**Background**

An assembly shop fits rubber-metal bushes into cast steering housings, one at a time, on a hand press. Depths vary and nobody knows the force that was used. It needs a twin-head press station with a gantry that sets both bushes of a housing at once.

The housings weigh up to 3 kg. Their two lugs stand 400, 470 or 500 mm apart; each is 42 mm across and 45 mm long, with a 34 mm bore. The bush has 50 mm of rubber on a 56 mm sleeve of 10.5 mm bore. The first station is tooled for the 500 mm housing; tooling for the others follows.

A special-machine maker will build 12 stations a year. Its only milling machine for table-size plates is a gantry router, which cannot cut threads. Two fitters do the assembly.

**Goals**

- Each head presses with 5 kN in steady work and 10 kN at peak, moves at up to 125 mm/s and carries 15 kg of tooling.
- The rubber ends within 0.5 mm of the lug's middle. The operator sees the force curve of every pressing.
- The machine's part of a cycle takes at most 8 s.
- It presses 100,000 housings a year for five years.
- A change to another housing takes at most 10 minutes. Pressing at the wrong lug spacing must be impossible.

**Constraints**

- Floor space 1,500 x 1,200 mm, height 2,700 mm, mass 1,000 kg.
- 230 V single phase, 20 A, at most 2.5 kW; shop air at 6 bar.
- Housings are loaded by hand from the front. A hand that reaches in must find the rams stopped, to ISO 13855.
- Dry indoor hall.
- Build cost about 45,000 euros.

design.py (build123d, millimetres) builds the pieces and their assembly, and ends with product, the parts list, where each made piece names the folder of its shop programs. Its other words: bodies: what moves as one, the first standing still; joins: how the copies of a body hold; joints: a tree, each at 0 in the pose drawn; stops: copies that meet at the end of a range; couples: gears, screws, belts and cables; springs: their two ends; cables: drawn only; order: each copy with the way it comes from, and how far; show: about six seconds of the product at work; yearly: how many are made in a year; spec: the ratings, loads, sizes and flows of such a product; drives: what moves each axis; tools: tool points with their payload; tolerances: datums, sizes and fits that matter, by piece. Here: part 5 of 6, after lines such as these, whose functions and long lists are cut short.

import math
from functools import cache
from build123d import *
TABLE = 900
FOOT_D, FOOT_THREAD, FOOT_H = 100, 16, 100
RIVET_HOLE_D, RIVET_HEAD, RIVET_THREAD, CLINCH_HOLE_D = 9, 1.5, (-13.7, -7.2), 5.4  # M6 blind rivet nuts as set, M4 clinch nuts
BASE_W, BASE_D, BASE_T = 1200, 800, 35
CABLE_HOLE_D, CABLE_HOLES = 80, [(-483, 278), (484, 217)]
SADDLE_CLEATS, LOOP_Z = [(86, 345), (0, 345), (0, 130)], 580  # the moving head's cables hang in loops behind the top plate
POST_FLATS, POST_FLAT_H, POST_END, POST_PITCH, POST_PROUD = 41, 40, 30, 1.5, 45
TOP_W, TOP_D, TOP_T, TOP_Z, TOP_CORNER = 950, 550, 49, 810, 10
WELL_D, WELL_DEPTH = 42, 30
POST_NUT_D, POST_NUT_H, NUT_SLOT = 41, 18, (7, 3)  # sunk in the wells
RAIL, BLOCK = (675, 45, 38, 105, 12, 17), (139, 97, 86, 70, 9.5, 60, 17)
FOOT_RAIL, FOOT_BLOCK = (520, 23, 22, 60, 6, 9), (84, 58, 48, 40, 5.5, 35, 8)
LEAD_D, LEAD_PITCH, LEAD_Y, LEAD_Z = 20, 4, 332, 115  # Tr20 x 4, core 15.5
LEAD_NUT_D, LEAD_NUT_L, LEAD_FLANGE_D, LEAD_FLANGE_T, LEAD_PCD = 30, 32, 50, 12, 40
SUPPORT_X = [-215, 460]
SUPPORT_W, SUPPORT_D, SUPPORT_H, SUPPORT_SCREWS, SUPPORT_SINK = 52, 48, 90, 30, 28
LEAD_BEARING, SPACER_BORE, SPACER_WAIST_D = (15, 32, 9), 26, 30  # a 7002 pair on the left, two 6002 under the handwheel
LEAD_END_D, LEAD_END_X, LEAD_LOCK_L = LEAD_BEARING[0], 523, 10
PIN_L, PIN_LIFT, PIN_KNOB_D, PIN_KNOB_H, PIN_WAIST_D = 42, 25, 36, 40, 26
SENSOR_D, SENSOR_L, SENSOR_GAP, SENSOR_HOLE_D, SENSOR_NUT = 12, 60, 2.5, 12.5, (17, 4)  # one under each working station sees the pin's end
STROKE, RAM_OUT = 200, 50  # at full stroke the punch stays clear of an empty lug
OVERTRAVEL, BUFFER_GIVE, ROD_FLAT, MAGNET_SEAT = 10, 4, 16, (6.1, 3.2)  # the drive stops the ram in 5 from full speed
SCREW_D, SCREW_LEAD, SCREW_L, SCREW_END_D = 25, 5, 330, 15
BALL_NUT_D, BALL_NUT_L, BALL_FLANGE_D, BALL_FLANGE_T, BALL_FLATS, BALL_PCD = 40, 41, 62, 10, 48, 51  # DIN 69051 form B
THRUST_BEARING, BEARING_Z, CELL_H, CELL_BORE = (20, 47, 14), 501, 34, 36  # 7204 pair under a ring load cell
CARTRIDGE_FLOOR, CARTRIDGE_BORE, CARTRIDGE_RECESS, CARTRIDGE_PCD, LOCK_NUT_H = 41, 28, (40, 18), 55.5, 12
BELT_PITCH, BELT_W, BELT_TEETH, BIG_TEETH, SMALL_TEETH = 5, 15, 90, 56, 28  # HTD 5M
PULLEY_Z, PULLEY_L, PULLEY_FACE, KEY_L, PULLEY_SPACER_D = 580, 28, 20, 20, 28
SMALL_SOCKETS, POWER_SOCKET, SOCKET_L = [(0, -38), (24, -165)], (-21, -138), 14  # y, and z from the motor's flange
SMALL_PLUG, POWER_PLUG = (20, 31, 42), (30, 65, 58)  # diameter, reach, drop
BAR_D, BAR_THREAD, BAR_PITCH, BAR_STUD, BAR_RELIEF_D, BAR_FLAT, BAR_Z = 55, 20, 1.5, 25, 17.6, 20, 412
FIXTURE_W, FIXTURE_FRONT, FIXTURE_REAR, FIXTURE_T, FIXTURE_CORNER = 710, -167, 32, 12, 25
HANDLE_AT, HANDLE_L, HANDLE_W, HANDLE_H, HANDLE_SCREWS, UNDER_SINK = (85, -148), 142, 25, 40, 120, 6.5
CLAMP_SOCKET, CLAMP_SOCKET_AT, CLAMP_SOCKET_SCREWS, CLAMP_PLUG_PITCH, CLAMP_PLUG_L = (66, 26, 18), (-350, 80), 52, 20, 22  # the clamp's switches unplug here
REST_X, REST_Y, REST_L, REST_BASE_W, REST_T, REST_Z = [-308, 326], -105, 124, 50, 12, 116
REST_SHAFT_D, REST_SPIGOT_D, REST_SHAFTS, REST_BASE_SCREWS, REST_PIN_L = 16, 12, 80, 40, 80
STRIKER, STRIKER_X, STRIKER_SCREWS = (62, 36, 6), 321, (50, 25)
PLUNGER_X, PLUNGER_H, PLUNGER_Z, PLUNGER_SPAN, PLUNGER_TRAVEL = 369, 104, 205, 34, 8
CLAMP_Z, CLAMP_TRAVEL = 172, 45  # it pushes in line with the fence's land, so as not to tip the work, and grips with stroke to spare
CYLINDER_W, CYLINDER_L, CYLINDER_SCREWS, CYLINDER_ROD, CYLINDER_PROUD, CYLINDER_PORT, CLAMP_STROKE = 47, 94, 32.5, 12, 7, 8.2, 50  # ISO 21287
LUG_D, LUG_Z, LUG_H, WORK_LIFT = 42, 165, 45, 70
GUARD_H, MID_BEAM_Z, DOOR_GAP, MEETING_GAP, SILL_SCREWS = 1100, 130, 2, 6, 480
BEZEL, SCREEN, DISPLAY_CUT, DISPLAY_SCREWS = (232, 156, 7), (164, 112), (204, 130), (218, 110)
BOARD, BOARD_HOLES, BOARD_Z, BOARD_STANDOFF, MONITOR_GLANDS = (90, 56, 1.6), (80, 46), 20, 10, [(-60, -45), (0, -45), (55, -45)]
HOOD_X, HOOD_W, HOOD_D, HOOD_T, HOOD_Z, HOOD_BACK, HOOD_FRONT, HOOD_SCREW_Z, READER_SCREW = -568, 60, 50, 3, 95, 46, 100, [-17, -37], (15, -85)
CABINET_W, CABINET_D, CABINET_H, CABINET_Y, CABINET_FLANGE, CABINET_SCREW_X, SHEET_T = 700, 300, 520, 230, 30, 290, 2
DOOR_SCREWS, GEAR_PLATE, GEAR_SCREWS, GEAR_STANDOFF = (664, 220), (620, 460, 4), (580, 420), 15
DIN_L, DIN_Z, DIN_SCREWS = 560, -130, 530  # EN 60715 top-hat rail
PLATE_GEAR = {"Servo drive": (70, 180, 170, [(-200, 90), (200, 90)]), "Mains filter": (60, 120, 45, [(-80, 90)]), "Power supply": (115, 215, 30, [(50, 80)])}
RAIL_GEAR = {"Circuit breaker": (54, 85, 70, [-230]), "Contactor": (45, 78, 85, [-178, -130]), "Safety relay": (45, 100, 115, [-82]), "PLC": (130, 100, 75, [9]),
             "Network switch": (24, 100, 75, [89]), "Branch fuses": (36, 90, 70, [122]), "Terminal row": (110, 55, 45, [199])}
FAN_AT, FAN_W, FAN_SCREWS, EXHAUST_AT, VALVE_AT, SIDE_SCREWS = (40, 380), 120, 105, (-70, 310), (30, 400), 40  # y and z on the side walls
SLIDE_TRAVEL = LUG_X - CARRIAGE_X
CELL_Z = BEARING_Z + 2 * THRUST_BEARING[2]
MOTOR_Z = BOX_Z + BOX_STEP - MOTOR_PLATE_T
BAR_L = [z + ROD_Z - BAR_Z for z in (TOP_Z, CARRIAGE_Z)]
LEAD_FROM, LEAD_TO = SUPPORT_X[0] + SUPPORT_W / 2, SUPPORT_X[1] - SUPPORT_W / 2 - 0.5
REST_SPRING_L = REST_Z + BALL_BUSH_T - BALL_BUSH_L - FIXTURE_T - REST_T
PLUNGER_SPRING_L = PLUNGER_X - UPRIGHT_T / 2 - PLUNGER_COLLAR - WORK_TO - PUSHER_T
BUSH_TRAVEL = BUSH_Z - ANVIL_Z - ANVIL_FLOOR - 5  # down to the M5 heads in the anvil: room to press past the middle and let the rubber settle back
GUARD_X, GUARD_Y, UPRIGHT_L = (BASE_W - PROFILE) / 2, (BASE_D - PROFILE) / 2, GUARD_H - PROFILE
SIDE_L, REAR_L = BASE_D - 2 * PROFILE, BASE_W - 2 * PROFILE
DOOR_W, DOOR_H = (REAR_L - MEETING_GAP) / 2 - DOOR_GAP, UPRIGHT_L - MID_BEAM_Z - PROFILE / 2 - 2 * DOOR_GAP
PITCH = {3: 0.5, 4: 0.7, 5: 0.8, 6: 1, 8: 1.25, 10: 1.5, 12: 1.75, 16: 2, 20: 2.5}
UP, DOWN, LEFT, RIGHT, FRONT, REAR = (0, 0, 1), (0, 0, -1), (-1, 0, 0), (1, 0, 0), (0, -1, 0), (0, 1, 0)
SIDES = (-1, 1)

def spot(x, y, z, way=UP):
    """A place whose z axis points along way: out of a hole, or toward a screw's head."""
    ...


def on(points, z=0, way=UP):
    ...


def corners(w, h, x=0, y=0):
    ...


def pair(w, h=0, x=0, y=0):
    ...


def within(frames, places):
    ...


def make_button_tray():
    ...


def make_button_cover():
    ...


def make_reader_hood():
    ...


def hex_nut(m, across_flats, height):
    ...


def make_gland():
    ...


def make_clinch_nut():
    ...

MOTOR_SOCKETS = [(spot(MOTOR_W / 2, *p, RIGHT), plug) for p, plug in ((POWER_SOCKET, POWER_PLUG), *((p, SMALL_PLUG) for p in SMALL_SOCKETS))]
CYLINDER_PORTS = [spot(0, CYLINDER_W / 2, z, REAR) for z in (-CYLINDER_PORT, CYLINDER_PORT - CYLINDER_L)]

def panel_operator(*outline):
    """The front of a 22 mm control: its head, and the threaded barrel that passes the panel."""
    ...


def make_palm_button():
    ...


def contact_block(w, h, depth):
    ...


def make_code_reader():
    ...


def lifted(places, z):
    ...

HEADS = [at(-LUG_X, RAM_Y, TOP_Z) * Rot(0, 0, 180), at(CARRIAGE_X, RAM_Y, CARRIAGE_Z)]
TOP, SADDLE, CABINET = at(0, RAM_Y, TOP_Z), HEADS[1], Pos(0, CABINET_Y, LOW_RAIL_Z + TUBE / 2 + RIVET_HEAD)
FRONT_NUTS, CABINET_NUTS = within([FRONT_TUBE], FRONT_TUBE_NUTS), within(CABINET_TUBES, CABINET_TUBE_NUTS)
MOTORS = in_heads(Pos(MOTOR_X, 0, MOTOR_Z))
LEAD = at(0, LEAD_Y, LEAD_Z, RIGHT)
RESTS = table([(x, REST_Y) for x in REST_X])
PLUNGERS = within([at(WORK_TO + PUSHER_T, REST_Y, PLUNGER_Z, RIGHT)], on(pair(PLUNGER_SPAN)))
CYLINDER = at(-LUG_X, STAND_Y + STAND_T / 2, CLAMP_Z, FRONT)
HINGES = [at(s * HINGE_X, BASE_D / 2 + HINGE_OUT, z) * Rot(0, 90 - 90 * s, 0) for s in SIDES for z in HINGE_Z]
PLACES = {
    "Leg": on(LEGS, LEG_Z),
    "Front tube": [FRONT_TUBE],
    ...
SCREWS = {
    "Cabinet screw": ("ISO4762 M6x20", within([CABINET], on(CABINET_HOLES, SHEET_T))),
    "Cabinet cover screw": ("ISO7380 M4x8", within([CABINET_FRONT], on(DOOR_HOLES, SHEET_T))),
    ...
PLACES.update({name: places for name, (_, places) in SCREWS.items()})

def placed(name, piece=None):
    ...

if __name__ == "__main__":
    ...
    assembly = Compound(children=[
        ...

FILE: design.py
        *placed("Palm button", make_palm_button()),  # Palm button
        *placed("Palm contacts", contact_block(30, 36, 45)),  # Palm contacts
        *placed("Button tray", make_button_tray()),  # Button tray
        *placed("Button cover", make_button_cover()),  # Button cover
        *placed("Push button", panel_operator((27, 0), (27, 5, 1), (23, 5), (23, 12, 1))),  # Push button
        *placed("Push button contacts", contact_block(30, 36, 45)),  # Push button contacts
        *placed("Emergency stop", panel_operator((29.5, 0), (29.5, 11), (20, 11), (20, 20), (40, 20), (40, 39, 5))),  # Emergency stop
        *placed("Emergency stop contacts", contact_block(30, 36, 45)),  # Emergency stop contacts
        *placed("Button gland", make_gland()),  # Button gland
        *placed("Button gland nut", hex_nut(12, 15, 2.8)),  # Button gland nut
        *placed("Button clinch nut", make_clinch_nut()),  # Button clinch nut
        *placed("Reader hood", make_reader_hood()),  # Reader hood
        *placed("Code reader", make_code_reader()),  # Code reader
        *placed("Cabinet screw"),  # Cabinet screw
        *placed("Cabinet cover screw"),  # Cabinet cover screw
        *placed("Standoff screw"),  # Standoff screw
        *placed("Gear plate screw"),  # Gear plate screw
        *placed("Unit screw, thread lock"),  # Unit screw, thread lock
        *placed("Fan screw"),  # Fan screw
        *placed("Entry screw"),  # Entry screw
        *placed("Air unit screw"),  # Air unit screw
        *placed("Valve screw"),  # Valve screw
        *placed("Earth stud"),  # Earth stud
        *placed("Earth screw"),  # Earth screw
        *placed("Cleat screw"),  # Cleat screw
        *placed("Base screw"),  # Base screw
        *placed("Post screw"),  # Post screw
        *placed("Rail screw"),  # Rail screw
        *placed("Saddle screw, thread lock"),  # Saddle screw, thread lock
        *placed("Yoke screw, thread lock"),  # Yoke screw, thread lock
        *placed("Column screw"),  # Column screw
        *placed("Lower rail screw"),  # Lower rail screw
        *placed("Tongue screw, thread lock"),  # Tongue screw, thread lock
        *placed("Nut housing screw"),  # Nut housing screw
        *placed("Slide nut screw"),  # Slide nut screw
        *placed("Riser screw"),  # Riser screw
        *placed("Support screw"),  # Support screw
        *placed("Spacer set screw"),  # Spacer set screw
        *placed("Shaft set screw, thread lock"),  # Shaft set screw, thread lock
        *placed("Wheel set screw, thread lock"),  # Wheel set screw, thread lock
        *placed("Pin keeper screw"),  # Pin keeper screw
        *placed("Index screw"),  # Index screw
        *placed("Head screw"),  # Head screw
        *placed("Tie screw"),  # Tie screw
        *placed("Side cover screw"),  # Side cover screw
        *placed("Limit screw"),  # Limit screw
        *placed("Guide screw, thread lock"),  # Guide screw, thread lock
        *placed("Ram nut screw, thread lock"),  # Ram nut screw, thread lock
        *placed("Housing screw"),  # Housing screw
        *placed("Cartridge screw, thread lock"),  # Cartridge screw, thread lock
        *placed("Lid screw"),  # Lid screw
        *placed("Motor screw"),  # Motor screw
        *placed("Tension screw"),  # Tension screw
        *placed("Pulley screw, thread lock"),  # Pulley screw, thread lock
        *placed("Terminal screw"),  # Terminal screw
        *placed("Junction screw"),  # Junction screw
        *placed("Punch set screw"),  # Punch set screw
        *placed("Fixture screw"),  # Fixture screw
        *placed("Tab screw"),  # Tab screw
        *placed("Tag screw"),  # Tag screw
        *placed("Clamp socket screw"),  # Clamp socket screw
        *placed("Underside screw"),  # Underside screw
        *placed("Pedestal screw"),  # Pedestal screw
        *placed("Anvil screw, thread lock"),  # Anvil screw, thread lock
        *placed("Rest screw, thread lock"),  # Rest screw, thread lock
        *placed("Ball bush screw, thread lock"),  # Ball bush screw, thread lock
        *placed("Striker screw"),  # Striker screw
        *placed("Cradle screw"),  # Cradle screw
        *placed("Cylinder screw"),  # Cylinder screw
        *placed("Stand side screw"),  # Stand side screw
        *placed("Sill screw"),  # Sill screw
        *placed("Front upright screw"),  # Front upright screw
        *placed("Rear upright screw"),  # Rear upright screw
        *placed("Side beam screw"),  # Side beam screw
        *placed("Side sill screw"),  # Side sill screw
        *placed("Rear beam screw"),  # Rear beam screw
        *placed("Rear sill screw"),  # Rear sill screw
        *placed("Door bar screw"),  # Door bar screw
        *placed("Frame leaf screw"),  # Frame leaf screw
        *placed("Door leaf screw"),  # Door leaf screw
        *placed("Handle screw"),  # Handle screw
        *placed("Door switch screw"),  # Door switch screw
        *placed("Keeper screw"),  # Keeper screw
        *placed("Front plate screw"),  # Front plate screw
        *placed("Shield screw"),  # Shield screw
        *placed("Curtain screw"),  # Curtain screw
        *placed("Curtain foot screw"),  # Curtain foot screw
        *placed("Hood screw"),  # Hood screw
        *placed("Reader screw"),  # Reader screw
        *placed("Panel screw"),  # Panel screw
        *placed("Case screw"),  # Case screw
        *placed("Display screw"),  # Display screw
        *placed("Board post screw"),  # Board post screw
        *placed("Board screw"),  # Board screw
        *placed("Palm screw"),  # Palm screw
        *placed("Tray screw"),  # Tray screw
        *placed("Button cover screw"),  # Button cover screw
    ])


# ---------------------------------------------------------------- the product

def every(*names):
    return [f"{name}-{k + 1}" for name in names for k in range(len(PLACES[name]))]


def half(k, *names):
    """The copies on the left (k = 0) or on the right (k = 1)."""
    return [copy for name in names for copy in every(name)[k * len(PLACES[name]) // 2:(k + 1) * len(PLACES[name]) // 2]]


def point(place, x=0, y=0, z=0):
    return [round(v, 3) for v in (place * Pos(x, y, z)).position]


def made(name, material, finish, **more):
    return {name: {"folder": name.lower().replace(" ", "_"), "material": material, "finish": finish, **more}}


def bought(name, material, finish, grams, *threads, **more):
    return {"bought": name, "material": material, "finish": finish, "grams": grams, **({"threads": sum(threads, [])} if threads else {}), **more}


def thread(d, length, places=(Pos(),), pitch=None, male=False):
    """Threads that run from each place down its z axis."""
    return [{"male": male, "d": d, "pitch": pitch or PITCH[d], "from": point(p), "to": point(p, z=-length)} for p in places]


def axial(d, z0, z1, pitch=None, male=False):
    return thread(d, z1 - z0, [Pos(0, 0, z1)], pitch, male)


BLUE, GREY, PALE, STEEL = "#b4d6e2 paint", "#8e8e8e paint", "#a9a9a9 paint", "#b4d6e2 steel"
C45, S235, DC01, ALU, EXTRUSION, BRONZE = "steel C45", "mild steel S235", "steel DC01", "aluminium 6061-T6", "aluminium 6063-T6", "phosphor bronze"
MADE = [
    (S235, BLUE, ["Leg", "Front tube", "Long tube", "Cabinet tube", "Side tube", "Foot pad", "Seat bar", "Service plate", "Striker plate", "Fixture tag"]),
    (DC01, BLUE, ["Cabinet shell", "Cabinet floor", "Cabinet roof", "Cabinet cover", "Belt lid", "Curtain shield", "Monitor panel", "Button cover"]),
    ("structural steel S355", BLUE, ["Palm bracket", "Button tray", "Reader hood"]),
    (DC01, PALE, ["Monitor case", "Monitor lid"]),
    ("aluminium 5052-H32", GREY, ["Side cover"]),
    ("aluminium 5052-H32", BLUE, ["Front plate"]),
    ("galvanised steel DX51D", "zinc steel", ["Gear plate"]),
    (C45, BLUE, ["Base plate", "Top plate", "Saddle plate", "Tongue", "Index plate", "Pedestal", "Rest base"]),
    (C45, STEEL, ["Handwheel shaft", "Index pin", "Clamp rod"]),
    (ALU, BLUE, ["Column yoke", "Column", "Nut housing", "Riser", "Screw support", "Handwheel", "Fixture plate", "Left rest plate", "Right rest plate", "Cradle", "End stop", "Plunger post", "Clamp stand"]),
    (ALU, GREY, ["Front cap", "Belt housing"]),
    (ALU, "#c4c2c4 paint", ["Motor plate", "Junction box"]),
    (EXTRUSION, GREY, ["Ram housing"]),
    (EXTRUSION, BLUE, ["Front upright", "Rear upright", "Top beam", "Side beam", "Side sill", "Rear beam", "Rear sill", "Door stile", "Door bar"]),
    (C45, "blackened steel", ["Bearing cartridge", "Bearing spacer", "Pulley spacer"]),
    (BRONZE, "bronze", ["Ram guide"]),
    (BRONZE, "tin", ["Plunger bush"]),
    ("tool steel O1", STEEL, ["Punch"]),
    ("alloy steel 42CrMo4", STEEL, ["Anvil"]),
    ("hardened shaft steel", "ground steel", ["Rest shaft"]),
    ("spring steel", STEEL, ["Rest spring", "Plunger spring"]),
    ("PC", "clear", ["Left pane", "Right pane", "Door pane", "Rear pane"]),
    ("FR4", "green plastic", ["Amplifier board"]),
]
MOTOR = "AC servo motor 130 mm flange, 230 V 1 kW 5 A, 4.8 N m, 14.3 N m peak, 3000 rpm, with 24 V brake 8 N m and 17-bit multi-turn absolute encoder"
BALL_SCREW = "ball screw and nut 25 x 5, thread 330 long, 16.9 kN, end machined, its 18 mm journal hardened and ground"
LEAD_SCREW = "trapezoidal lead screw Tr20 x 4 with bronze flange nut, ends machined"
TOP_GUIDE, LOW_GUIDE = "profile rail and carriage 45, standard, 675 long, 77.6 kN", "profile rail and carriage 25, standard, 520 long, 26.5 kN"
ANGULAR, SMALL_ANGULAR = "angular contact ball bearing 7204 BE, 20 x 47 x 14, 14.3 kN", "angular contact ball bearing 7002 A, 15 x 32 x 9, 6.1 kN"
DRAWN_CUP = "drawn cup needle bearing HK1812, 18 x 24 x 12"

AIR_CYLINDER = "compact air cylinder 32 x 50, inside thread M8, with two reed switches"
HINGE, DOOR_SWITCH = "profile hinge 40 x 40, 180 degrees", "coded safety door switch 24 V with 50 N holding magnet"
TOUCH_PANEL = "8 inch touch panel computer 12 W, Power over Ethernet"
PALM, PUSH, STOP = "palm push button 22 mm, 95 mm head, 1 NO + 1 NC", "industrial push button 22 mm, momentary, 1 NO", "emergency stop mushroom 40 mm for a 22 mm hole, 2 NC"
MAIN_SWITCH = "main isolator switch 230 V 25 A, 2-pole, lockable, 22 mm centre fixing, in an insulated IP65 case with two glands"
BARREL, COLLAR = axial(22, -14, 0, 1.5, True), axial(22, -14, 0, 1.5)
HAMMER_NUT = bought("hammer nut for profile 40, slot 8, M5, steel", "mild steel", "zinc steel", 5.1, axial(5, -5, 2.2))
GLAND_NUT = bought("hex lock nut M12x1.5, 15 across flats, 2.8 high", "brass", "nickel", 2, axial(12, 0, 2.8, 1.5))
SHAFT_TOP = PULLEY_Z + PULLEY_L - 1

PIECES = {
    **{k: v for material, finish, names in MADE for name in names for k, v in made(name, material, finish).items()},
    **made("Post", C45, BLUE, threads=axial(POST_END, TOP_Z - WELL_DEPTH - 1, TOP_Z + POST_PROUD, POST_PITCH, True)),
    **made("Post nut", C45, "blackened steel", threads=axial(POST_END, 0, POST_NUT_H, POST_PITCH)),
    **made("Ram rod", "alloy steel 42CrMo4", "chrome", threads=axial(BAR_THREAD, 0, BAR_STUD + 4, BAR_PITCH)),
    **made("Short tool bar", C45, BLUE, threads=axial(BAR_THREAD, BAR_L[0] + 4, BAR_L[0] + BAR_STUD, BAR_PITCH, True)),
    **made("Long tool bar", C45, BLUE, threads=axial(BAR_THREAD, BAR_L[1] + 4, BAR_L[1] + BAR_STUD, BAR_PITCH, True)),
    **made("Plunger rod", "stainless steel 303", "stainless steel", threads=axial(6, -9, -2, male=True)),
    **made("Pusher", ALU, BLUE, threads=thread(6, 10.5, within([spot(0, 0, 0, RIGHT)], on(pair(PLUNGER_SPAN))))),
    **{name: {"bought": size, "finish": "zinc steel"} for name, (size, _) in SCREWS.items()},
    **{f"{use} slot nut": HAMMER_NUT for use in ("Front", "Rear", "Switch", "Leaf", "Handle", "Keeper")},
    **{f"{use} gland": {"bought": "GLAND M12"} for use in ("Junction", "Monitor", "Button")},
    **{f"{use} clinch nut": {"bought": "CLINCH M4"} for use in ("Cover", "Entry", "Button")},
    "Rivet nut": bought("blind rivet nut M6, flat head, sheet 3-5.5, steel", "mild steel", "zinc steel", 4.7, axial(6, *RIVET_THREAD), set=True),
    "Earth lug": bought("tubular cable lug 4 to 6 mm2, for M6", "copper, tinned", "tin", 4),
    "Earth nut": bought("serrated flange nut M6, class 8, zinc plated, DIN 6923", "mild steel", "zinc steel", 3.8, axial(6, 0, 6)),
    "Cable cleat": bought("split cable clamp, four ways, rubber inserts 4 to 9 mm", "aluminium", BLUE, 55),
    "Table grommet": bought("push-in rubber grommet 13 x 6 x 8", "rubber NBR", "#8fa5ae rubber", 1.5),
    "Monitor gland nut": GLAND_NUT,
    "Button gland nut": GLAND_NUT,
    "Levelling foot": bought("levelling foot M16 x 80, steel base 100, 1500 kg", "mild steel", "zinc steel", 620, axial(FOOT_THREAD, 20, FOOT_H, male=True)),
    "Foot nut": {"bought": "ISO4032 M16"},
    "Keeper jam nut": {"bought": "ISO4032 M5"},
    "Gear standoff": bought("hexagon standoff M6 x 15, female-female, 10 across flats, steel", "mild steel", "zinc steel", 7, axial(6, 0, GEAR_STANDOFF)),
    "Board standoff": bought("brass spacer M3 x 10, tapped through", "brass", "brass", 1.6, axial(3, 0, BOARD_STANDOFF)),
    "Servo drive": bought("servo drive 230 V 1 kW, 6 A, 18 A peak, 24 V logic supply, with safe stop 1 and safe torque off, analogue and limit inputs, brake output and braking resistor", "aluminium", "dark grey plastic", 1600),
    "Mains filter": bought("mains filter 230 V 20 A", "mild steel", "zinc steel", 450),
    "Power supply": bought("panel-mounted switching supply 230 V to 24 V, 200 W, 8.8 A", "aluminium", "aluminium", 660),
    "DIN rail": bought("top-hat DIN rail EN 60715 35 x 7.5, 560 long", "mild steel", "zinc steel", 190),
    "Circuit breaker": bought("circuit breaker 230 V C20 with 30 mA residual current trip, DIN rail clip", "PA6", "white plastic", 300),
    "Contactor": bought("contactor 25 A, coil 24 V 3 W with suppressor, DIN rail clip", "PA6", "dark grey plastic", 380),
    "Safety relay": bought("configurable safety relay 24 V 4 W, 20 inputs, 6 safe outputs, DIN rail clip", "PA6", "yellow plastic", 290),
    "PLC": bought("PLC 24 V 10 W, 16 inputs, 16 outputs, EtherCAT and Ethernet, DIN rail clip", "PC", "dark grey plastic", 520),
    "Network switch": bought("Ethernet switch 24 V, five ports, 30 W Power over Ethernet, DIN rail clip", "aluminium", "dark grey plastic", 250),
    "Branch fuses": bought("electronic fuse 24 V, four channels of 3 A, DIN rail clip", "PA6", "grey plastic", 130),
    "Terminal row": bought("terminal block row 20 x 4 mm2, three tiers, the lowest for earth, DIN rail clip", "PA6", "grey plastic", 300),
    "Cabinet fan": bought("fan 120 x 25, 24 V 3 W, with finger guard", "PBT", "black plastic", 170, thread(4, 10, on(corners(FAN_SCREWS, FAN_SCREWS)))),
    "Isolator knob": bought(MAIN_SWITCH, "PA6", "red plastic", 45, BARREL),
    "Isolator switch": bought(MAIN_SWITCH, "PA6", "grey plastic", 110, COLLAR),
    "Cable entry": bought("cable entry plate with 14 grommets and strain relief", "PA6", "black plastic", 90),
    "Air service unit": bought("filter regulator G1/8 with gauge and lockable dump valve, 10 bar", "aluminium", "grey paint", 420, thread(4, 10, on(pair(SIDE_SCREWS), 0, DOWN))),
    "Safety exhaust valve": bought("two-channel 3/2 safety exhaust valve G1/8, 24 V 3 W, with spool and pressure monitoring", "aluminium", "aluminium", 550, thread(4, 10, on(pair(SIDE_SCREWS), 0, DOWN))),
    "Solenoid valve": bought("5/2 solenoid valve G1/8, 24 V 3 W", "aluminium", "aluminium", 200, thread(4, 10, on(pair(SIDE_SCREWS), 0, DOWN))),
    "Post washer": bought("washer DIN 6340 21 x 50 x 6, hardened", "steel C45", "blackened steel", 76),
    "Rail": bought(TOP_GUIDE, "bearing steel", STEEL, 7030),
    "Runner block": bought(TOP_GUIDE, "bearing steel", STEEL, 2730, thread(RAIL[4], BLOCK[6], on(corners(BLOCK[5], BLOCK[5]), BLOCK[3]))),
    "Lower rail": bought(LOW_GUIDE, "bearing steel", STEEL, 1670),
    "Lower runner block": bought(LOW_GUIDE, "bearing steel", STEEL, 510, thread(FOOT_RAIL[4], FOOT_BLOCK[6], on(corners(FOOT_BLOCK[5], FOOT_BLOCK[5]), FOOT_BLOCK[3]))),
    "Slide stop pin": {"bought": "ISO2338 20x80"},
    "Lead screw": bought(LEAD_SCREW, "steel C45", "bright steel", 1450, axial(LEAD_D, LEAD_FROM, LEAD_TO, LEAD_PITCH, True), axial(LEAD_BEARING[0], LEAD_FROM - SUPPORT_W - LEAD_LOCK_L, LEAD_FROM - SUPPORT_W + 2, 1, True)),
    "Lead nut": bought(LEAD_SCREW, "phosphor bronze", "bronze", 280, axial(LEAD_D, -LEAD_NUT_L, LEAD_FLANGE_T, LEAD_PITCH)),
    "Support bearing inner ring": {"bought": "BEARING 6002"},
    "Support bearing outer ring": {"bought": "BEARING 6002"},
    "Fixed bearing inner ring": bought(SMALL_ANGULAR, "bearing steel 100Cr6", "ground steel", 14),
    "Fixed bearing outer ring": bought(SMALL_ANGULAR, "bearing steel 100Cr6", "ground steel", 16),
    "Support lock nut": bought("bearing lock nut M15x1, self-locking", "steel C45", "blackened steel", 16, axial(LEAD_BEARING[0], 0, 8, 1)),
    **dict.fromkeys(("Tongue dowel", "Index dowel"), {"bought": "ISO2338 8x20"}),
    "Yoke dowel": {"bought": "ISO2338 8x30"},
    "Column dowel": {"bought": "ISO2338 8x50"},
    "Station sensor": bought("inductive proximity sensor M12x1 x 60, flush, 4 mm, 24 V, PNP, with lead", "brass", "nickel", 30, axial(SENSOR_D, 8 - SENSOR_L, 0, 1, True)),
    "Sensor nut": bought("hex lock nut M12x1, 17 across flats, 4 high", "brass", "nickel", 4.5, axial(SENSOR_D, 0, SENSOR_NUT[1], 1)),
    "Crank handle": bought("revolving handle 13 x 35, M6", "mild steel", "chrome", 24, axial(6, -8, 0, male=True)),
    "Rod bush": bought("wrapped composite bush 50 x 55 x 60", "mild steel strip with sintered bronze and PTFE lining", "tin-plated steel", 185),
    "Rod wiper": bought("rod wiper 50 x 60 x 7, press-in", "rubber NBR", "black rubber", 9),
    "Grease nipple": bought("grease nipple DIN 71412 A, M6x1", "mild steel", "zinc steel", 3, axial(6, -5.5, 0, male=True)),
    "Ram buffer": bought("buffer ring 52 x 62 x 8", "rubber NBR", "black rubber", 9),
    "Upper buffer": bought("buffer ring 28 x 39 x 12", "rubber NBR", "black rubber", 9),
    "Needle bearing cup": bought(DRAWN_CUP, "case-hardened sheet steel", "bright steel", 7.2),
    "Needle bearing cage": bought(DRAWN_CUP, "bearing steel 100Cr6", "bright steel", 5.8),
    "Nose ring": {"bought": "ORING 8x1.5"},
    "Disc spring pack": bought("disc spring DIN 2093 A, 8 x 4.2 x 0.4, 210 N, two nested on a hard shim", "spring steel", "blackened steel", 0.4),
    "Tension washer": {"bought": "ISO7089 M6"},
    "Guide band": bought("PTFE guide band 9.7 x 1.5, split", "PTFE", "brown plastic", 10, flexible=True),
    "Limit switch": bought("magnetic limit switch 24 V, two-wire, 2.8 mT", "PA6", "black plastic", 4),
    "Switch magnet": {"bought": "MAGNET 6x3"},
    "Port plug": bought("screw plug M10x1 with sintered breather", "brass", "nickel", 5, axial(10, -4.5, 0, 1, True)),
    "Ball screw": bought(BALL_SCREW, "bearing steel", "bright steel", 1400, axial(SCREW_D, -SCREW_L, 0, SCREW_LEAD, True),
                         axial(THRUST_BEARING[0], CELL_Z - BEARING_Z - 2, CELL_Z - BEARING_Z + LOCK_NUT_H + 2, 1, True), thread(6, 16, [Pos(0, 0, SHAFT_TOP - BEARING_Z)])),
    "Ball nut": bought(BALL_SCREW, "bearing steel", "grey steel", 368, axial(SCREW_D, -BALL_NUT_L, BALL_FLANGE_T, SCREW_LEAD)),
    "Thrust bearing inner ring": bought(ANGULAR, "bearing steel 100Cr6", "ground steel", 50),
    "Thrust bearing outer ring": bought(ANGULAR, "bearing steel 100Cr6", "ground steel", 60),
    "Bearing lock nut": bought("bearing lock nut M20x1, self-locking", "steel C45", "blackened steel", 40, axial(THRUST_BEARING[0], 0, LOCK_NUT_H, 1)),
    "Load cell": bought("ring force sensor 25 kN, safe to 37.5 kN, 2 mV/V, 700 ohm bridge, 10 V, with fixed lead", "stainless steel", "stainless steel", 150),
    "Servo motor": bought(MOTOR, "aluminium", BLUE, 6900, *[thread(plug[0] - 6, SOCKET_L - 3, lifted([place], SOCKET_L), 1, True) for place, plug in MOTOR_SOCKETS]),
    "Motor shaft": bought(MOTOR, "steel C45", "ground steel", 410, thread(6, 16, [Pos(0, 0, SHAFT_TOP - MOTOR_Z)])),
    "Power plug": bought("keyed elbow plug, 4-pole, 250 V 23 A", "aluminium", STEEL, 110, axial(POWER_PLUG[0] - 6, 3, SOCKET_L, 1)),
    "Signal plug": bought("keyed elbow plug, 10-pole, 60 V 3 A", "aluminium", STEEL, 35, axial(SMALL_PLUG[0] - 6, 3, SOCKET_L, 1)),
    "Driven pulley": bought("timing pulley HTD 5M, 56 teeth, 15 mm belt, bore 15, keyway", "aluminium 6061", "aluminium", 320),
    "Motor pulley": bought("timing pulley HTD 5M, 28 teeth, 15 mm belt, bore 22, keyway", "aluminium 6061", "aluminium", 72),
    "Driven key": bought("parallel key DIN 6885 A 5 x 5 x 20", "steel C45", "bright steel", 3.7),
    "Motor key": bought("parallel key DIN 6885 A 6 x 6 x 20", "steel C45", "bright steel", 5.3),
    "Pulley washer": bought("shaft end washer 6.6 x 30 x 3", "mild steel", "zinc steel", 16),
    "Timing belt": bought("timing belt HTD 5M, 5 mm pitch, 15 wide, endless, 450 long, 90 teeth", "rubber", "black rubber", 23, flexible=True),
    "Junction terminal": bought("spring terminal block, 10-pole", "PA6", "green plastic", 3),
    "Grommet": bought("push-in rubber grommet 8 x 5 x 8", "rubber NBR", "black rubber", 0.5),
    "Fixture pin": {"bought": "ISO2338 8x20"},
    "Fixture handle": bought("bridge handle 120 mm, M6", "aluminium", BLUE, 160, thread(6, 13, on(pair(HANDLE_SCREWS), 0, DOWN))),
    "Rest stop pin": {"bought": "ISO2338 10x80"},
    "Rest washer": bought("large washer 6.4 x 20 x 1.5", "mild steel", "zinc steel", 3.3),
    "Ball bush": bought("linear ball bush 16 x 28 x 37, square flange, 774 N", "bearing steel", STEEL, 120),
    "Plunger clip": {"bought": "DIN6799 6"},
    "Clamp cylinder": bought(AIR_CYLINDER, "aluminium", "aluminium", 360, thread(6, 12, on(corners(CYLINDER_SCREWS, CYLINDER_SCREWS))), thread(9.73, 7.5, CYLINDER_PORTS, 0.907)),
    "Piston rod": bought(AIR_CYLINDER, "stainless steel", "stainless steel", 74, thread(8, 14)),
    "Throttle": bought("exhaust throttle with push-in fitting G1/8 for 6 mm hose", "brass", "nickel", 20, axial(9.73, -6, 0, 0.907, True)),
    "Clamp socket": bought("sensor socket block, two M8 sockets, 24 V, with fixed lead", "PBT", "black plastic", 45, thread(8, 8, on(pair(CLAMP_PLUG_PITCH), CLAMP_SOCKET[2]), 1)),
    "Clamp plug": bought("M8 sensor plug, 3-pole, screw locking", "brass", "nickel", 9, axial(8, -6, 0, 1, True)),
    "Steering housing": bought("the customer's die-cast steering housing", "aluminium A380", STEEL, 1700, prop=True),
    "Rubber bush": bought("the customer's rubber-metal bush 34 x 10.5 x 56", "rubber NR", "#6d828a rubber", 90, prop=True),
    "Side gasket": bought("glazing strip for slot 8 and 5 mm panes, 3.5 m", "rubber EPDM", "#8fa5ae rubber", 170),
    "Rear gasket": bought("glazing strip for slot 8 and 5 mm panes, 2.4 m", "rubber EPDM", "#8fa5ae rubber", 115),
    "Door gasket": bought("glazing strip for slot 8 and 5 mm panes, 2.7 m", "rubber EPDM", "#8fa5ae rubber", 130),
    "Frame leaf": bought(HINGE, "zinc", "black paint", 85),
    "Door leaf": bought(HINGE, "zinc", "black paint", 75),
    "Door handle": bought("bridge handle 110 mm, front fixing", "PA6-GF30", "black plastic", 70),
    "Door switch": bought(DOOR_SWITCH, "PBT", "yellow plastic", 50),
    "Door keeper": bought(DOOR_SWITCH, "PBT", "yellow plastic", 55),
    "Light curtain sender": bought("safety light curtain sender, type 4, 14 mm, 700 high, 15 ms, 24 V 3 W, with brackets", "aluminium", BLUE, 900),
    "Light curtain receiver": bought("safety light curtain receiver, type 4, 14 mm, 700 high, 15 ms, 24 V 4 W, with brackets", "aluminium", BLUE, 900),
    "Monitor bumper": bought("self-adhesive bumper strip 22 x 17 x 157", "rubber EPDM", "#a9a9a9 rubber", 60),
    "Cable ring": bought("self-adhesive stand-off cable ring 24", "PA6", "#a9a9a9 plastic", 5),
    "Display": bought(TOUCH_PANEL, "aluminium", "#c3d3da paint", 1100, thread(3, 6, on(corners(*DISPLAY_SCREWS), 0, DOWN))),
    "Display glass": bought(TOUCH_PANEL, "glass", "#8e8d8b plastic", 70),
    "Palm button": bought(PALM, "PA6", "#b4d6e2 plastic", 90, BARREL),
    "Palm contacts": bought(PALM, "PA6", "grey plastic", 32, COLLAR),
    "Push button": bought(PUSH, "PA6", "#c8dce4 plastic", 14, BARREL),
    "Push button contacts": bought(PUSH, "PA6", "grey plastic", 22, COLLAR),
    "Emergency stop": bought(STOP, "PA6", "red plastic", 28, BARREL),
    "Emergency stop contacts": bought(STOP, "PA6", "grey plastic", 32, COLLAR),
    "Code reader": bought("fixed code reader 24 V 3 W on a hinged tab", "aluminium", BLUE, 220, thread(4, 5, within([spot(0, HOOD_T - HOOD_D, 0, FRONT)], on(pair(2 * READER_SCREW[0], y=READER_SCREW[1]))))),
}

SIDE_NAMES, TOOL_BARS, REST_PLATES = ("left", "right"), every("Short tool bar", "Long tool bar"), every("Left rest plate", "Right rest plate")
HEAD_CASE = ["Front cap", "Rod bush", "Rod wiper", "Ram buffer", "Ram housing", "Side cover", "Side cover screw", "Limit switch", "Limit screw", "Port plug", "Bearing cartridge", "Thrust bearing outer ring",
             "Load cell", "Belt housing", "Belt lid", "Motor plate", "Servo motor", "Power plug", "Signal plug", "Timing belt", "Junction box", "Junction terminal", "Junction gland", "Grommet", "Head screw", "Tie screw",
             "Housing screw", "Cartridge screw, thread lock", "Lid screw", "Motor screw", "Tension screw", "Terminal screw", "Junction screw", "Upper buffer", "Disc spring pack", "Tension washer",
             "Needle bearing cup", "Needle bearing cage", "Grease nipple"]
BODIES = {
    "frame": ["Base plate-1"],
    "carriage": half(1, *HEAD_CASE) + every("Runner block", "Saddle plate", "Saddle screw, thread lock", "Column yoke", "Yoke screw, thread lock", "Column", "Column screw", "Lower runner block", "Tongue", "Tongue screw, thread lock", "Nut housing",
                                           "Nut housing screw", "Lead nut", "Slide nut screw", "Pin keeper screw", "Keeper jam nut", "Tongue dowel", "Column dowel", "Yoke dowel")
                + every("Cable cleat")[-len(SADDLE_CLEATS):] + every("Cleat screw")[-2 * len(SADDLE_CLEATS):],
    "handwheel": every("Lead screw", "Support bearing inner ring", "Fixed bearing inner ring", "Support lock nut", "Handwheel shaft", "Shaft set screw, thread lock", "Handwheel", "Wheel set screw, thread lock", "Crank handle"),
    "index pin": every("Index pin"),
    "clamp": every("Piston rod", "Clamp rod"),
    "pusher": every("Pusher", "Plunger rod", "Plunger clip"),
    "work": every("Steering housing"),
}
JOINTS = [
    {"name": "handwheel", "type": "hinge", "on": "frame", "moves": "handwheel", "at": point(LEAD, z=SUPPORT_X[1]), "axis": LEFT, "range": [0, SLIDE_TRAVEL * 360 / LEAD_PITCH], "after": {"index pin": PIN_LIFT}},
    {"name": "head slide", "type": "slide", "on": "frame", "moves": "carriage", "at": point(SADDLE), "axis": RIGHT, "range": [0, SLIDE_TRAVEL]},
    {"name": "index pin", "type": "slide", "on": "carriage", "moves": "index pin", "at": point(PLACES["Index pin"][0]), "axis": UP, "range": [0, PIN_LIFT], "holds_by": "hand"},
    {"name": "work clamp", "type": "slide", "on": "frame", "moves": "clamp", "at": point(CYLINDER), "axis": FRONT, "range": [-CLAMP_TRAVEL, 0]},  # with no work it runs on to the cylinder's 50
]
COUPLES = [{"follows": "head slide", "drive": "handwheel", "ratio": LEAD_PITCH / 360, "between": ["Lead nut-1", "Lead screw-1"], "unit": True}]
STOPS = [{"joint": "head slide", "at": k * SLIDE_TRAVEL, "between": ["Tongue-1", f"Slide stop pin-{k + 1}"]} for k in (0, 1)]
STOPS += [{"joint": "index pin", "at": lift, "between": ["Index pin-1", stop]} for lift, stop in ((0, "Tongue-1"), (PIN_LIFT, "Pin keeper screw-1"))]
STOPS += [{"joint": "pusher", "at": 0, "between": ["Pusher-1", "Steering housing-1"]}, {"joint": "pusher", "at": PLUNGER_TRAVEL, "between": ["Plunger rod-1", "Plunger bush-1"]}]
STOPS += [{"joint": "work clamp", "at": 0, "between": ["Clamp rod-1", "Steering housing-1"]}]
DRIVES = [{"joint": "work clamp", "by": ["Clamp cylinder-1", "Piston rod-1"], "rated": 400, "peak": 480, "speed": 100}]
SPRINGS = [{"copy": f"Plunger spring-{k + 1}", "from": ["pusher", point(p)], "to": ["right rest", point(p, z=PLUNGER_SPRING_L)]} for k, p in enumerate(PLUNGERS)]
SPRINGS += [{"copy": f"Rest spring-{k + 1}", "from": ["frame", point(p)], "to": [f"{SIDE_NAMES[k // 2]} rest", point(p, z=REST_SPRING_L)]} for k, p in enumerate(PLACES["Rest spring"])]

# The stand, the cabinet and the monitor cases are MIG welded.
STAND_WELDS = {"Front tube-1": (1, 3), "Long tube-1": (2, 4), "Long tube-2": (1, 3), "Cabinet tube-1": (2, 4), "Side tube-1": (1, 2), "Side tube-2": (1, 2), "Side tube-3": (3, 4), "Side tube-4": (3, 4),
               **{f"Foot pad-{n}": (n,) for n in range(1, 5)}}
JOINS = [[tube, f"Leg-{n}", "weld"] for tube, legs in STAND_WELDS.items() for n in legs]
JOINS += [[a, b, "weld"] for a, b in (("Cabinet tube-2", "Side tube-1"), ("Cabinet tube-2", "Side tube-3"), ("Seat bar-1", "Front tube-1"), ("Seat bar-2", "Long tube-1"),
                                      ("Service plate-1", "Front tube-1"), ("Service plate-2", "Front tube-1"), ("Cabinet floor-1", "Cabinet shell-1"), ("Cabinet roof-1", "Cabinet shell-1"))]
JOINS += [[unit, "DIN rail-1", "clamp"] for unit in every(*RAIL_GEAR)]
JOINS += [[pin, "Base plate-1", "press"] for pin in every("Slide stop pin", "Fixture pin", "Index dowel")]
JOINS += [[pin, b, "press"] for name, b in (("Tongue dowel", "Tongue-1"), ("Column dowel", "Column-1"), ("Yoke dowel", "Saddle plate-1"), ("Yoke dowel", "Column yoke-1")) for pin in every(name)]
JOINS += [[pin, b, "press"] for pin, b in zip(every("Column dowel"), ("Nut housing-1", "Nut housing-1", "Column yoke-1"))]
JOINS += [[bush, "Plunger post-1", "press"] for bush in every("Plunger bush")]
JOINS += [[inner, "Lead screw-1", "press"] for inner in every("Support bearing inner ring", "Fixed bearing inner ring")]
JOINS += [[a, b, "press"] for name, b in (("Support bearing outer ring", "Screw support-2"), ("Fixed bearing outer ring", "Screw support-1"), ("Cover clinch nut", "Cabinet shell-1"),
                                          ("Entry clinch nut", "Cabinet roof-1"), ("Button clinch nut", "Button cover-1"), ("Table grommet", "Base plate-1")) for a in every(name)]
JOINS += [[nut, tube, "stake"] for nut, tube in zip(every("Rivet nut"), ["Front tube-1"] * len(FRONT_NUTS) + sorted(2 * every("Cabinet tube")))]

for k, side in enumerate(SIDE_NAMES):
    n, carrier, rest_travel = k + 1, ("frame", "carriage")[k], REST_Z - REST_T - FIXTURE_T - REST_PIN_L - k * STRIKER[2]
    BODIES |= {
        f"{side} ram": half(k, "Ram rod", "Guide band", "Ram guide", "Guide screw, thread lock", "Switch magnet", "Ball nut", "Ram nut screw, thread lock", "Punch", "Nose ring", "Punch set screw") + [TOOL_BARS[k]],
        f"{side} spindle": half(k, "Ball screw", "Thrust bearing inner ring", "Bearing lock nut", "Driven pulley", "Driven key") + half(k, "Pulley washer", "Pulley screw, thread lock")[::2],
        f"{side} rotor": half(k, "Motor shaft", "Pulley spacer", "Motor pulley", "Motor key") + half(k, "Pulley washer", "Pulley screw, thread lock")[1::2],
        f"{side} rest": half(k, "Ball bush", "Ball bush screw, thread lock", "Cradle", "Cradle screw") + [REST_PLATES[k]] + (every("End stop"), every("Plunger post", "Plunger bush", "Striker plate", "Striker screw"))[k],
        f"{side} bush": half(k, "Rubber bush"),
        f"{side} door": half(k, "Door stile", "Door bar", "Door bar screw", "Door pane", "Door gasket", "Door leaf", "Door leaf screw", "Leaf slot nut", "Door handle", "Handle screw", "Handle slot nut",
                             "Door keeper", "Keeper screw", "Keeper slot nut"),
    }
    JOINTS += [
        {"name": f"{side} ram", "type": "slide", "on": carrier, "moves": f"{side} ram", "at": point(HEADS[k]), "axis": DOWN, "range": [-RAM_OUT - OVERTRAVEL, STROKE - RAM_OUT + OVERTRAVEL]},  # buffer to buffer
        {"name": f"{side} spindle", "type": "hinge", "on": carrier, "moves": f"{side} spindle", "at": point(HEADS[k], z=BEARING_Z), "axis": UP},
        {"name": f"{side} rotor", "type": "hinge", "on": carrier, "moves": f"{side} rotor", "at": point(MOTORS[k]), "axis": UP},
        {"name": f"{side} rest", "type": "slide", "on": "frame", "moves": f"{side} rest", "at": point(RESTS[k], z=REST_Z), "axis": DOWN, "range": [0, rest_travel],
         "after": {"work": WORK_LIFT}},  # with the work in, it sinks until the lugs land on the anvils
        {"name": f"{side} bush", "type": "slide", "on": "work", "moves": f"{side} bush", "at": point(PLACES["Rubber bush"][k]), "axis": DOWN, "range": [0, BUSH_TRAVEL], "comes_out": True,
         "holds_by": [f"Rubber bush-{n}", "Steering housing-1"]},
        {"name": f"{side} door", "type": "hinge", "on": "frame", "moves": f"{side} door", "at": point(HINGES[2 * k]), "axis": (UP, DOWN)[k], "range": [0, 180]},
    ]
    COUPLES += [
        {"follows": f"{side} spindle", "drive": f"{side} ram", "ratio": 360 / SCREW_LEAD, "between": [f"Ball screw-{n}", f"Ball nut-{n}"], "unit": True},
        {"follows": f"{side} rotor", "drive": f"{side} spindle", "ratio": BIG_TEETH / SMALL_TEETH, "between": [f"Motor pulley-{n}", f"Driven pulley-{n}"], "belt": f"Timing belt-{n}"},
    ]
    STOPS += [
        {"joint": f"{side} ram", "at": -RAM_OUT - OVERTRAVEL, "between": [f"Ball nut-{n}", f"Upper buffer-{n}"]},
        {"joint": f"{side} ram", "at": STROKE - RAM_OUT + OVERTRAVEL, "between": [f"Ram rod-{n}", f"Ram buffer-{n}"]},
        {"joint": f"{side} rest", "at": 0, "between": [f"Ball bush-{2 * n}", f"Rest washer-{2 * n}"]},
        {"joint": f"{side} rest", "at": rest_travel, "between": [(REST_PLATES[0], "Striker plate-1")[k], f"Rest stop pin-{n}"]},
        {"joint": f"{side} bush", "at": BUSH_TRAVEL, "between": [f"Rubber bush-{n}", f"Anvil screw, thread lock-{2 * n}"]},
        {"joint": f"{side} door", "at": 0, "between": [f"Door keeper-{n}", f"Door switch-{n}"]},
        {"joint": f"{side} door", "at": 180, "between": [f"Door leaf-{2 * n}", f"Frame leaf-{2 * n}"]},
    ]
    # 4.8 N m through 2 : 1 and a 5 mm lead gives 10.5 kN and 125 mm/s. The drive's torque limit is set to 10 kN, and steady work is held to 5 kN.
    # The cell then carries 11.2 of its 25 kN; the motor's whole peak, 31 kN, and the preload stay within its safe load.
    DRIVES += [{"joint": f"{side} ram", "by": [f"Servo motor-{n}", f"Motor shaft-{n}"], "rated": 5000, "peak": 10000, "speed": 125, "brake": True}]
    JOINS += [[a, b, "press"] for b, names in ((f"Front cap-{n}", ("Rod bush", "Rod wiper")), (f"Ball screw-{n}", ("Thrust bearing inner ring",)), (f"Rest base-{n}", ("Rest shaft", "Rest stop pin")),
                                               (f"Junction box-{n}", ("Grommet",)), (f"Belt housing-{n}", ("Needle bearing cup",))) for a in half(k, *names)]
    JOINS += [[f"Ram buffer-{n}", f"Front cap-{n}", "glue"], [f"Upper buffer-{n}", f"Bearing cartridge-{n}", "glue"], [f"Switch magnet-{n}", f"Ram guide-{2 * n - 1}", "glue"],
              [f"Plunger clip-{n}", f"Plunger rod-{n}", "snap"], [f"Display glass-{n}", f"Display-{n}", "glue"]]  # the touch glass comes bonded
    JOINS += [[a, f"Monitor case-{n}", how] for name, how in (("Monitor lid", "weld"), ("Monitor bumper", "glue"), ("Cable ring", "glue")) for a in half(k, name)]
JOINTS += [{"name": "pusher", "type": "slide", "on": "right rest", "moves": "pusher", "at": point(PLACES["Pusher"][0]), "axis": RIGHT, "range": [0, PLUNGER_TRAVEL]}]  # with no work it runs 2 further, to its clips
JOINTS += [{"name": "work", "type": "slide", "on": "left rest", "moves": "work", "at": point(PLACES["Steering housing"][0]), "axis": UP, "range": [0, WORK_LIFT], "comes_out": True}]  # it lies in both cradles
STOPS += [{"joint": "work", "at": 0, "between": ["Steering housing-1", "Cradle-1"]}]


# ---------------------------------------------------------------- order of assembly

def put(copies, way=UP, travel=60):
    return {"put": [copies] if isinstance(copies, str) else copies, "from": way, "travel": travel}


def each(*names, way=UP, travel=60, k=None):
    """One step for each name, with all its copies or those of one side."""
    return [put(every(name) if k is None else half(k, name), way, travel) for name in names]


def group(name, *steps):
    return {"group": name, "steps": [{"put": steps[0]["put"]}, *steps[1:]] if "put" in steps[0] else list(steps)}


def head_steps(k):
    """The cartridge screws are set by the load cell's own reading, and the tool bar is screwed in with thread lock."""
    side, s = SIDE_NAMES[k], SIDES[k]
    motor_way, box_way = (s, 0, 0), (-s, 0, 0)
    fit = lambda *names, way=UP, travel=60: each(*names, way=way, travel=travel, k=k)
    flanks = lambda *names: [put(copies[i * len(copies) // 2:(i + 1) * len(copies) // 2], way, 30) for copies in (half(k, name) for name in names) for i, way in enumerate((box_way, motor_way))]
    ends = lambda i: [put(half(k, name)[i]) for name in ("Pulley washer", "Pulley screw, thread lock")]
    bearings = [put([inner, outer], UP, 80) for inner, outer in zip(half(k, "Thrust bearing inner ring"), half(k, "Thrust bearing outer ring"))]
    return [
        group(f"{side} cartridge", *fit("Bearing cartridge"), *bearings, *fit("Upper buffer", way=DOWN)),
        group(f"{side} ram", *fit("Ram rod"), {"put": half(k, "Guide band"), "in_place": "opened"}, put(half(k, "Ball screw", "Ball nut"), UP, 260), *fit("Ram nut screw, thread lock"),
              put(f"@{side} cartridge", UP, 190), *fit("Bearing lock nut", travel=90)),
        group(f"{side} belt housing", *fit("Belt housing"), put(half(k, "Needle bearing cup", "Needle bearing cage"), DOWN, 30)),
        group(f"{side} nose", *fit("Front cap"), *fit("Rod bush", "Rod wiper", way=DOWN, travel=80), *fit("Ram buffer"), *fit("Grease nipple", way=box_way, travel=20)),
        group(f"{side} motor", put(half(k, "Servo motor", "Motor shaft")), *fit("Motor plate"), *fit("Motor screw", way=DOWN, travel=220), *fit("Pulley spacer"), *fit("Motor key", way=motor_way), *fit("Motor pulley"), *ends(1)),
        group(f"{side} head", *fit("Ram housing"), put(f"@{side} ram", UP, 650), *flanks("Ram guide", "Guide screw, thread lock"), *fit("Switch magnet", way=box_way), *flanks("Side cover", "Side cover screw"),
              put(f"@{side} nose", DOWN, 220), *fit("Tie screw", way=DOWN, travel=160),
              # The cell's lead goes down the cartridge's slot and out through the housing's side, and is drawn on as the cell is lowered.
              *fit("Load cell", travel=90), put(f"@{side} belt housing", UP, 90), *fit("Housing screw", "Disc spring pack", "Cartridge screw, thread lock", travel=90),
              {"put": half(k, "Driven key"), "path": [[10 * s, 0, 0], [0, 0, 50]]}, *fit("Driven pulley"), *ends(0), put(f"@{side} motor", DOWN, 80), *fit("Tension washer", "Tension screw", travel=80),
              # The endless belt is slipped on with these screws loose; they are tightened with the motor drawn out
              {"put": half(k, "Timing belt"), "in_place": "wound"}, *fit("Belt lid", "Lid screw"), *fit("Port plug", way=(0, -s, 0)),
              *fit("Limit switch", "Limit screw", "Junction terminal", "Terminal screw", "Junction box", "Junction screw", way=box_way), *fit("Junction gland", "Grommet", way=DOWN, travel=20),
              *fit("Power plug", "Signal plug", way=motor_way, travel=14), put(TOOL_BARS[k], DOWN), *fit("Punch", way=DOWN), *fit("Punch set screw", way=REAR),
              {"put": half(k, "Nose ring"), "in_place": "opened"}),
    ]


def monitor_steps(k):
    side = SIDE_NAMES[k]
    fit = lambda *names, way=UP, travel=160: each(*names, way=way, travel=travel, k=k)
    return [
        group(f"{side} monitor case", *fit("Monitor case"), *[put(lid, way) for lid, way in zip(half(k, "Monitor lid"), (DOWN, UP))], *fit("Monitor gland", way=REAR), *fit("Monitor gland nut", "Board standoff", way=FRONT),
              *fit("Board post screw", way=REAR), *fit("Amplifier board", "Board screw", way=FRONT), *fit("Monitor bumper", "Cable ring", way=REAR)),
        group(f"{side} monitor", *fit("Monitor panel"), put(half(k, "Display", "Display glass"), FRONT), *fit("Display screw", way=REAR), put(f"@{side} monitor case", REAR, 80), *fit("Case screw", way=REAR)),
        put(f"@{side} monitor", FRONT, 180), *fit("Panel screw", travel=30),
    ]


def with_end_screws(bar, ways):
    """A profile with the screws started in its core, ready to slide into the next one's slot."""
    name, n = bar.rsplit("-", 1)
    return group(bar.lower(), put(bar), *[put(f"{name} screw-{2 * int(n) - 1 + i}", way) for i, way in enumerate(ways)])


def door_steps(k):
    side, bars, stiles = SIDE_NAMES[k], half(k, "Door bar"), half(k, "Door stile")
    return [
        *[with_end_screws(bar, (LEFT, RIGHT)) for bar in bars],
        group(f"{side} door", put(half(k, "Door pane")), {"put": half(k, "Door gasket"), "in_place": "wound"}, put("@" + bars[0].lower(), DOWN), put("@" + bars[1].lower()),
              *each("Keeper slot nut", way=(RIGHT, LEFT)[k], travel=120, k=k), put(stiles, UP, DOOR_H + 10), *each("Leaf slot nut", "Handle slot nut", travel=DOOR_H, k=k),
              *each("Door handle", "Handle screw", "Door keeper", "Keeper screw", way=REAR, k=k)),
        put(f"@{side} door", REAR, 80), *[put([f"Frame leaf-{n}", f"Door leaf-{n}"], REAR) for n in (2 * k + 1, 2 * k + 2)],
    ]


def in_cabinet(name, way):
    return {"put": every(name), "path": [[40 * v for v in way], [0, CABINET_D, 0]]}


def bearing(name, n, way):
    return put([f"{name} bearing inner ring-{n}", f"{name} bearing outer ring-{n}"], way)


def cleats(first, last, way=UP):
    return [put(every("Cable cleat")[first - 1:last], way, 30), put(every("Cleat screw")[2 * first - 2:2 * last], way, 30)]


def earth_stud(n, outside, inside):
    return [put(f"Earth stud-{n}", outside), put(f"Earth lug-{n}", inside), put(f"Earth nut-{n}", inside)]


ORDER = [
    # stand
    {"put": ["Leg-1"]}, put(half(0, "Side tube"), REAR), put("Leg-2", REAR), put(every("Front tube", "Long tube", "Cabinet tube"), RIGHT), put(half(1, "Leg"), RIGHT), put(half(1, "Side tube"), RIGHT, 100),
    *each("Foot pad", way=DOWN), *each("Seat bar"), *each("Service plate", way=REAR), *each("Foot nut", "Levelling foot", way=DOWN, travel=100),
    put(every("Rivet nut")[:4], FRONT), put("Rivet nut-5", REAR), put(every("Rivet nut")[5:]), put("Earth lug-5", REAR), put("Earth screw-2", REAR),
    *each("Isolator knob", "Air service unit", way=FRONT), *each("Isolator switch", "Air unit screw", way=REAR),
    # control cabinet
    group("gear plate", *each("Gear plate"), *earth_stud(1, FRONT, REAR), *each("DIN rail", *PLATE_GEAR, "Unit screw, thread lock", way=REAR), *each(*RAIL_GEAR, way=LEFT, travel=DIN_L)),
    group("roof", *each("Cabinet roof"), *each("Entry clinch nut", way=DOWN)), group("cover", *each("Cabinet cover"), *earth_stud(3, REAR, FRONT)),
    group("cabinet", *each("Cabinet shell"), *each("Cover clinch nut", way=FRONT), *each("Cabinet floor", way=DOWN), put("@roof"), *each("Cable entry", "Entry screw"), *earth_stud(2, LEFT, RIGHT),
          *each("Gear standoff", way=REAR, travel=CABINET_D), *each("Standoff screw", way=FRONT), *each("Safety exhaust valve", "Solenoid valve", way=LEFT), in_cabinet("Valve screw", RIGHT)),
    put("@cabinet", REAR, 340), in_cabinet("Cabinet screw", UP), put("@gear plate", REAR, CABINET_D), *each("Gear plate screw", way=REAR, travel=CABINET_D),
    in_cabinet("Cabinet fan", LEFT), *each("Fan screw", way=RIGHT), put("@cover", REAR), *each("Cabinet cover screw", way=REAR),
    # base plate and posts
    group("table", *each("Base plate", "Fixture pin", "Index dowel", "Post"), *each("Post washer", "Post screw", "Station sensor", way=DOWN), *cleats(1, 2, DOWN), *cleats(3, 3),
          *each("Table grommet", "Sensor nut", k=0), *each("Table grommet", "Sensor nut", way=DOWN, k=1), put("Earth lug-4", DOWN), put("Earth screw-1", DOWN)),
    put("@table", UP, 100), *each("Base screw"),
    # the slide's lower guide and lead screw
    *each("Index plate", "Index screw", "Lower rail", "Lower rail screw"), *each("Lower runner block", way=LEFT, travel=180), *each("Slide stop pin", travel=80),
    group("tongue", *each("Tongue", "Tongue dowel")), put("@tongue"), *each("Tongue screw, thread lock"),
    *[group(f"{side} support", *each("Screw support", k=k), *each("Riser", "Support screw", way=DOWN, travel=80, k=k), *each("Bearing spacer", way=RIGHT, k=k), *each("Spacer set screw", way=REAR, k=k),
            bearing(kind, 1, LEFT), bearing(kind, 2, RIGHT)) for k, (side, kind) in enumerate(zip(SIDE_NAMES, ("Fixed", "Support")))],
    group("lead screw", put(every("Lead screw", "Lead nut")), *each("Nut housing", way=LEFT, travel=200), *each("Slide nut screw", way=RIGHT), put("@left support", LEFT, 80), put("@right support", RIGHT, 110),
          *each("Support lock nut", way=LEFT)),
    put("@lead screw", UP, 100), *each("Riser screw", "Nut housing screw", travel=110),
    # top plate and fixed head
    *each("Top plate", "Post nut", "Rail", "Rail screw", travel=110), *[put(half(k, "Runner block"), RIGHT, RAIL[0] + 10) for k in (0, 1)],
    *cleats(4, 5), *cleats(6, 6, DOWN), *head_steps(0), put("@left head", UP, 700), *each("Head screw", travel=40, k=0),
    # carriage and moving head
    {"put": ["Saddle plate-1"], "path": [[0, 0, 5], [400, 0, 0]]}, *each("Saddle screw, thread lock"), *each("Column yoke", way=REAR, travel=160), *each("Yoke screw, thread lock", "Yoke dowel"), *each("Column", way=RIGHT, travel=200),
    *[put(half(k, "Column screw"), way, 80) for k, way in enumerate((FRONT, REAR))], *each("Index pin"), *each("Pin keeper screw", "Keeper jam nut", way=FRONT),
    *cleats(7, 9), *head_steps(1), put("@right head", UP, 1200), *each("Head screw", travel=40, k=1),
    # fixture
    group("pusher", *each("Pusher"), *each("Plunger rod", "Plunger spring", way=RIGHT, travel=90)),
    group("left rest", put(REST_PLATES[0]), *each("Ball bush", "Ball bush screw, thread lock", "Cradle", k=0), *each("End stop"), *each("Cradle screw", way=DOWN, k=0)),
    group("plunger", *each("Plunger post"), *each("Plunger bush", way=LEFT), put("@pusher", LEFT), {"put": ["Plunger clip-1"], "from": FRONT, "travel": 12}, {"put": ["Plunger clip-2"], "from": FRONT, "travel": 12}),
    group("right rest", put(REST_PLATES[1]), *each("Striker plate", way=DOWN), *each("Striker screw"), *each("Ball bush", "Ball bush screw, thread lock", "Cradle", k=1), put("@plunger", UP, 100), *each("Cradle screw", way=DOWN, k=1)),
    group("clamp", put(every("Clamp cylinder", "Piston rod")), *each("Throttle"), *each("Clamp rod", way=FRONT), *each("Clamp stand", "Cylinder screw", way=FRONT, travel=240),
          put("Stand side screw-1", LEFT), put("Stand side screw-2", RIGHT)),
    *[group(f"{side} rest base", *each("Rest base", "Rest shaft", "Rest stop pin", k=k)) for k, side in enumerate(SIDE_NAMES)],
    group("fixture", *each("Fixture plate", "Pedestal", "Pedestal screw", "Anvil", "Anvil screw, thread lock", "Fixture handle", "Fixture tag", "Tag screw"), put("@left rest base"), put("@right rest base"), put("@clamp"), *each("Underside screw", way=DOWN),
          *each("Rest spring", travel=110), put("@left rest", UP, 100), put("@right rest", UP, 100), *each("Rest washer", "Rest screw, thread lock", travel=20)),
    {"put": ["@fixture"], "path": [[0, 0, 15], [0, -600, 0]]}, *each("Fixture screw", "Tab screw", travel=40), put(every("Column dowel")[:2], FRONT), put("Column dowel-3", REAR),
    *each("Clamp socket", "Clamp socket screw", "Clamp plug", travel=40),
    *monitor_steps(0), *monitor_steps(1), *each("Front plate", "Front plate screw", way=FRONT),
    *[with_end_screws(bar, (FRONT, REAR)) for bar in every("Side sill", "Side beam")], *[with_end_screws(bar, (LEFT, RIGHT)) for bar in every("Rear sill", "Rear beam")],
    *[put("@" + bar.lower()) for bar in every("Side sill", "Rear sill")], *each("Sill screw", travel=70), *each("Front upright", "Rear upright", "Front upright screw", "Rear upright screw"),
    group("rear pane", *each("Rear pane"), {"put": every("Rear gasket"), "in_place": "wound"}), put("@rear pane", UP, UPRIGHT_L),
    *each("Front slot nut", "Rear slot nut", travel=UPRIGHT_L), group("latch beam", put("@rear beam-1"), *each("Switch slot nut", way=RIGHT, travel=REAR_L)), put("@latch beam", UP, UPRIGHT_L),
    *[group(f"{side} pane", put(f"{side.title()} pane-1"), {"put": half(k, "Side gasket"), "in_place": "wound"}) for k, side in enumerate(SIDE_NAMES)],

    put("@left pane", UP, GUARD_H), put("@right pane", UP, GUARD_H), put("@side beam-1"), put("@side beam-2"), *each("Top beam", way=RIGHT, travel=BASE_W + 10),
    *each("Door switch", "Door switch screw", way=REAR), *door_steps(0), *door_steps(1), *each("Frame leaf screw", "Door leaf screw", way=REAR),
    *[step for k, way in enumerate((RIGHT, LEFT)) for step in (*each("Curtain shield", "Shield screw", way=way, travel=80, k=k), put(every("Light curtain sender", "Light curtain receiver")[k], way, 65),
                                                               *each("Curtain screw", way=way, travel=30, k=k))],
    *each("Curtain foot screw", travel=20),
    # handwheel and controls
    *each("Handwheel shaft", way=RIGHT, travel=120), *each("Shaft set screw, thread lock", travel=20), *each("Handwheel", "Crank handle", way=RIGHT), *each("Wheel set screw, thread lock"),
    *[step for k, side in enumerate(SIDE_NAMES) for step in (group(f"{side} palm button", *each("Palm bracket", "Palm button", k=k), *each("Palm contacts", way=DOWN, k=k)), put(f"@{side} palm button"))],
    *each("Palm screw"),
    group("buttons", *each("Button cover", "Button clinch nut", travel=20), *each("Push button", "Emergency stop"), *each("Push button contacts", "Emergency stop contacts", way=DOWN, travel=14)),
    *each("Button tray", "Tray screw", way=FRONT, travel=30), *each("Button gland", way=DOWN), *each("Button gland nut", travel=80), put("@buttons", UP, 80), *each("Button cover screw", way=DOWN),
    *each("Reader hood", "Hood screw", way=FRONT, travel=20), *each("Code reader", way=DOWN), *each("Reader screw", way=FRONT),
    # the work
    {"put": ["Steering housing-1"], "path": [[0, 0, WORK_LIFT], [0, -400, 0]]}, *each("Rubber bush", travel=40),
]


# ---------------------------------------------------------------- cables and hoses

def cable(d, *path, body="frame", finish="#8fa5ae rubber"):
    """A cable through corner points, bent round each corner."""
    points = [Vector(*p) for p in path]
    legs = [b - a for a, b in zip(points, points[1:])]
    through = [(points[0], legs[0])]
    for corner, before, after in zip(points[1:], legs, legs[1:]):
        reach = min(4.5 * d, 0.48 * before.length, 0.48 * after.length)
        through += [(corner - before.normalized() * reach, before), (corner + after.normalized() * reach, after)]
    through.append((points[-1], legs[-1]))
    return {"d": d, "finish": finish, "through": [[body, [round(v, 1) for v in p], [round(v, 3) for v in way.normalized()]] for p, way in through]}


def looped(down, up):
    """One cable from a run that ends going down and a run that begins going up; between them it hangs in a free loop."""
    return down | {"through": down["through"] + up["through"]}


def plumb(xy, *heights):
    return [(xy[0], xy[1], TABLE + z) for z in heights]


def lane(k, n):
    """One of the places in the base plate's left or right cable hole."""
    return CABLE_HOLES[k][0] + 16 * (n % 3 - 1), CABLE_HOLES[k][1] + 16 * (n // 3 - 1)
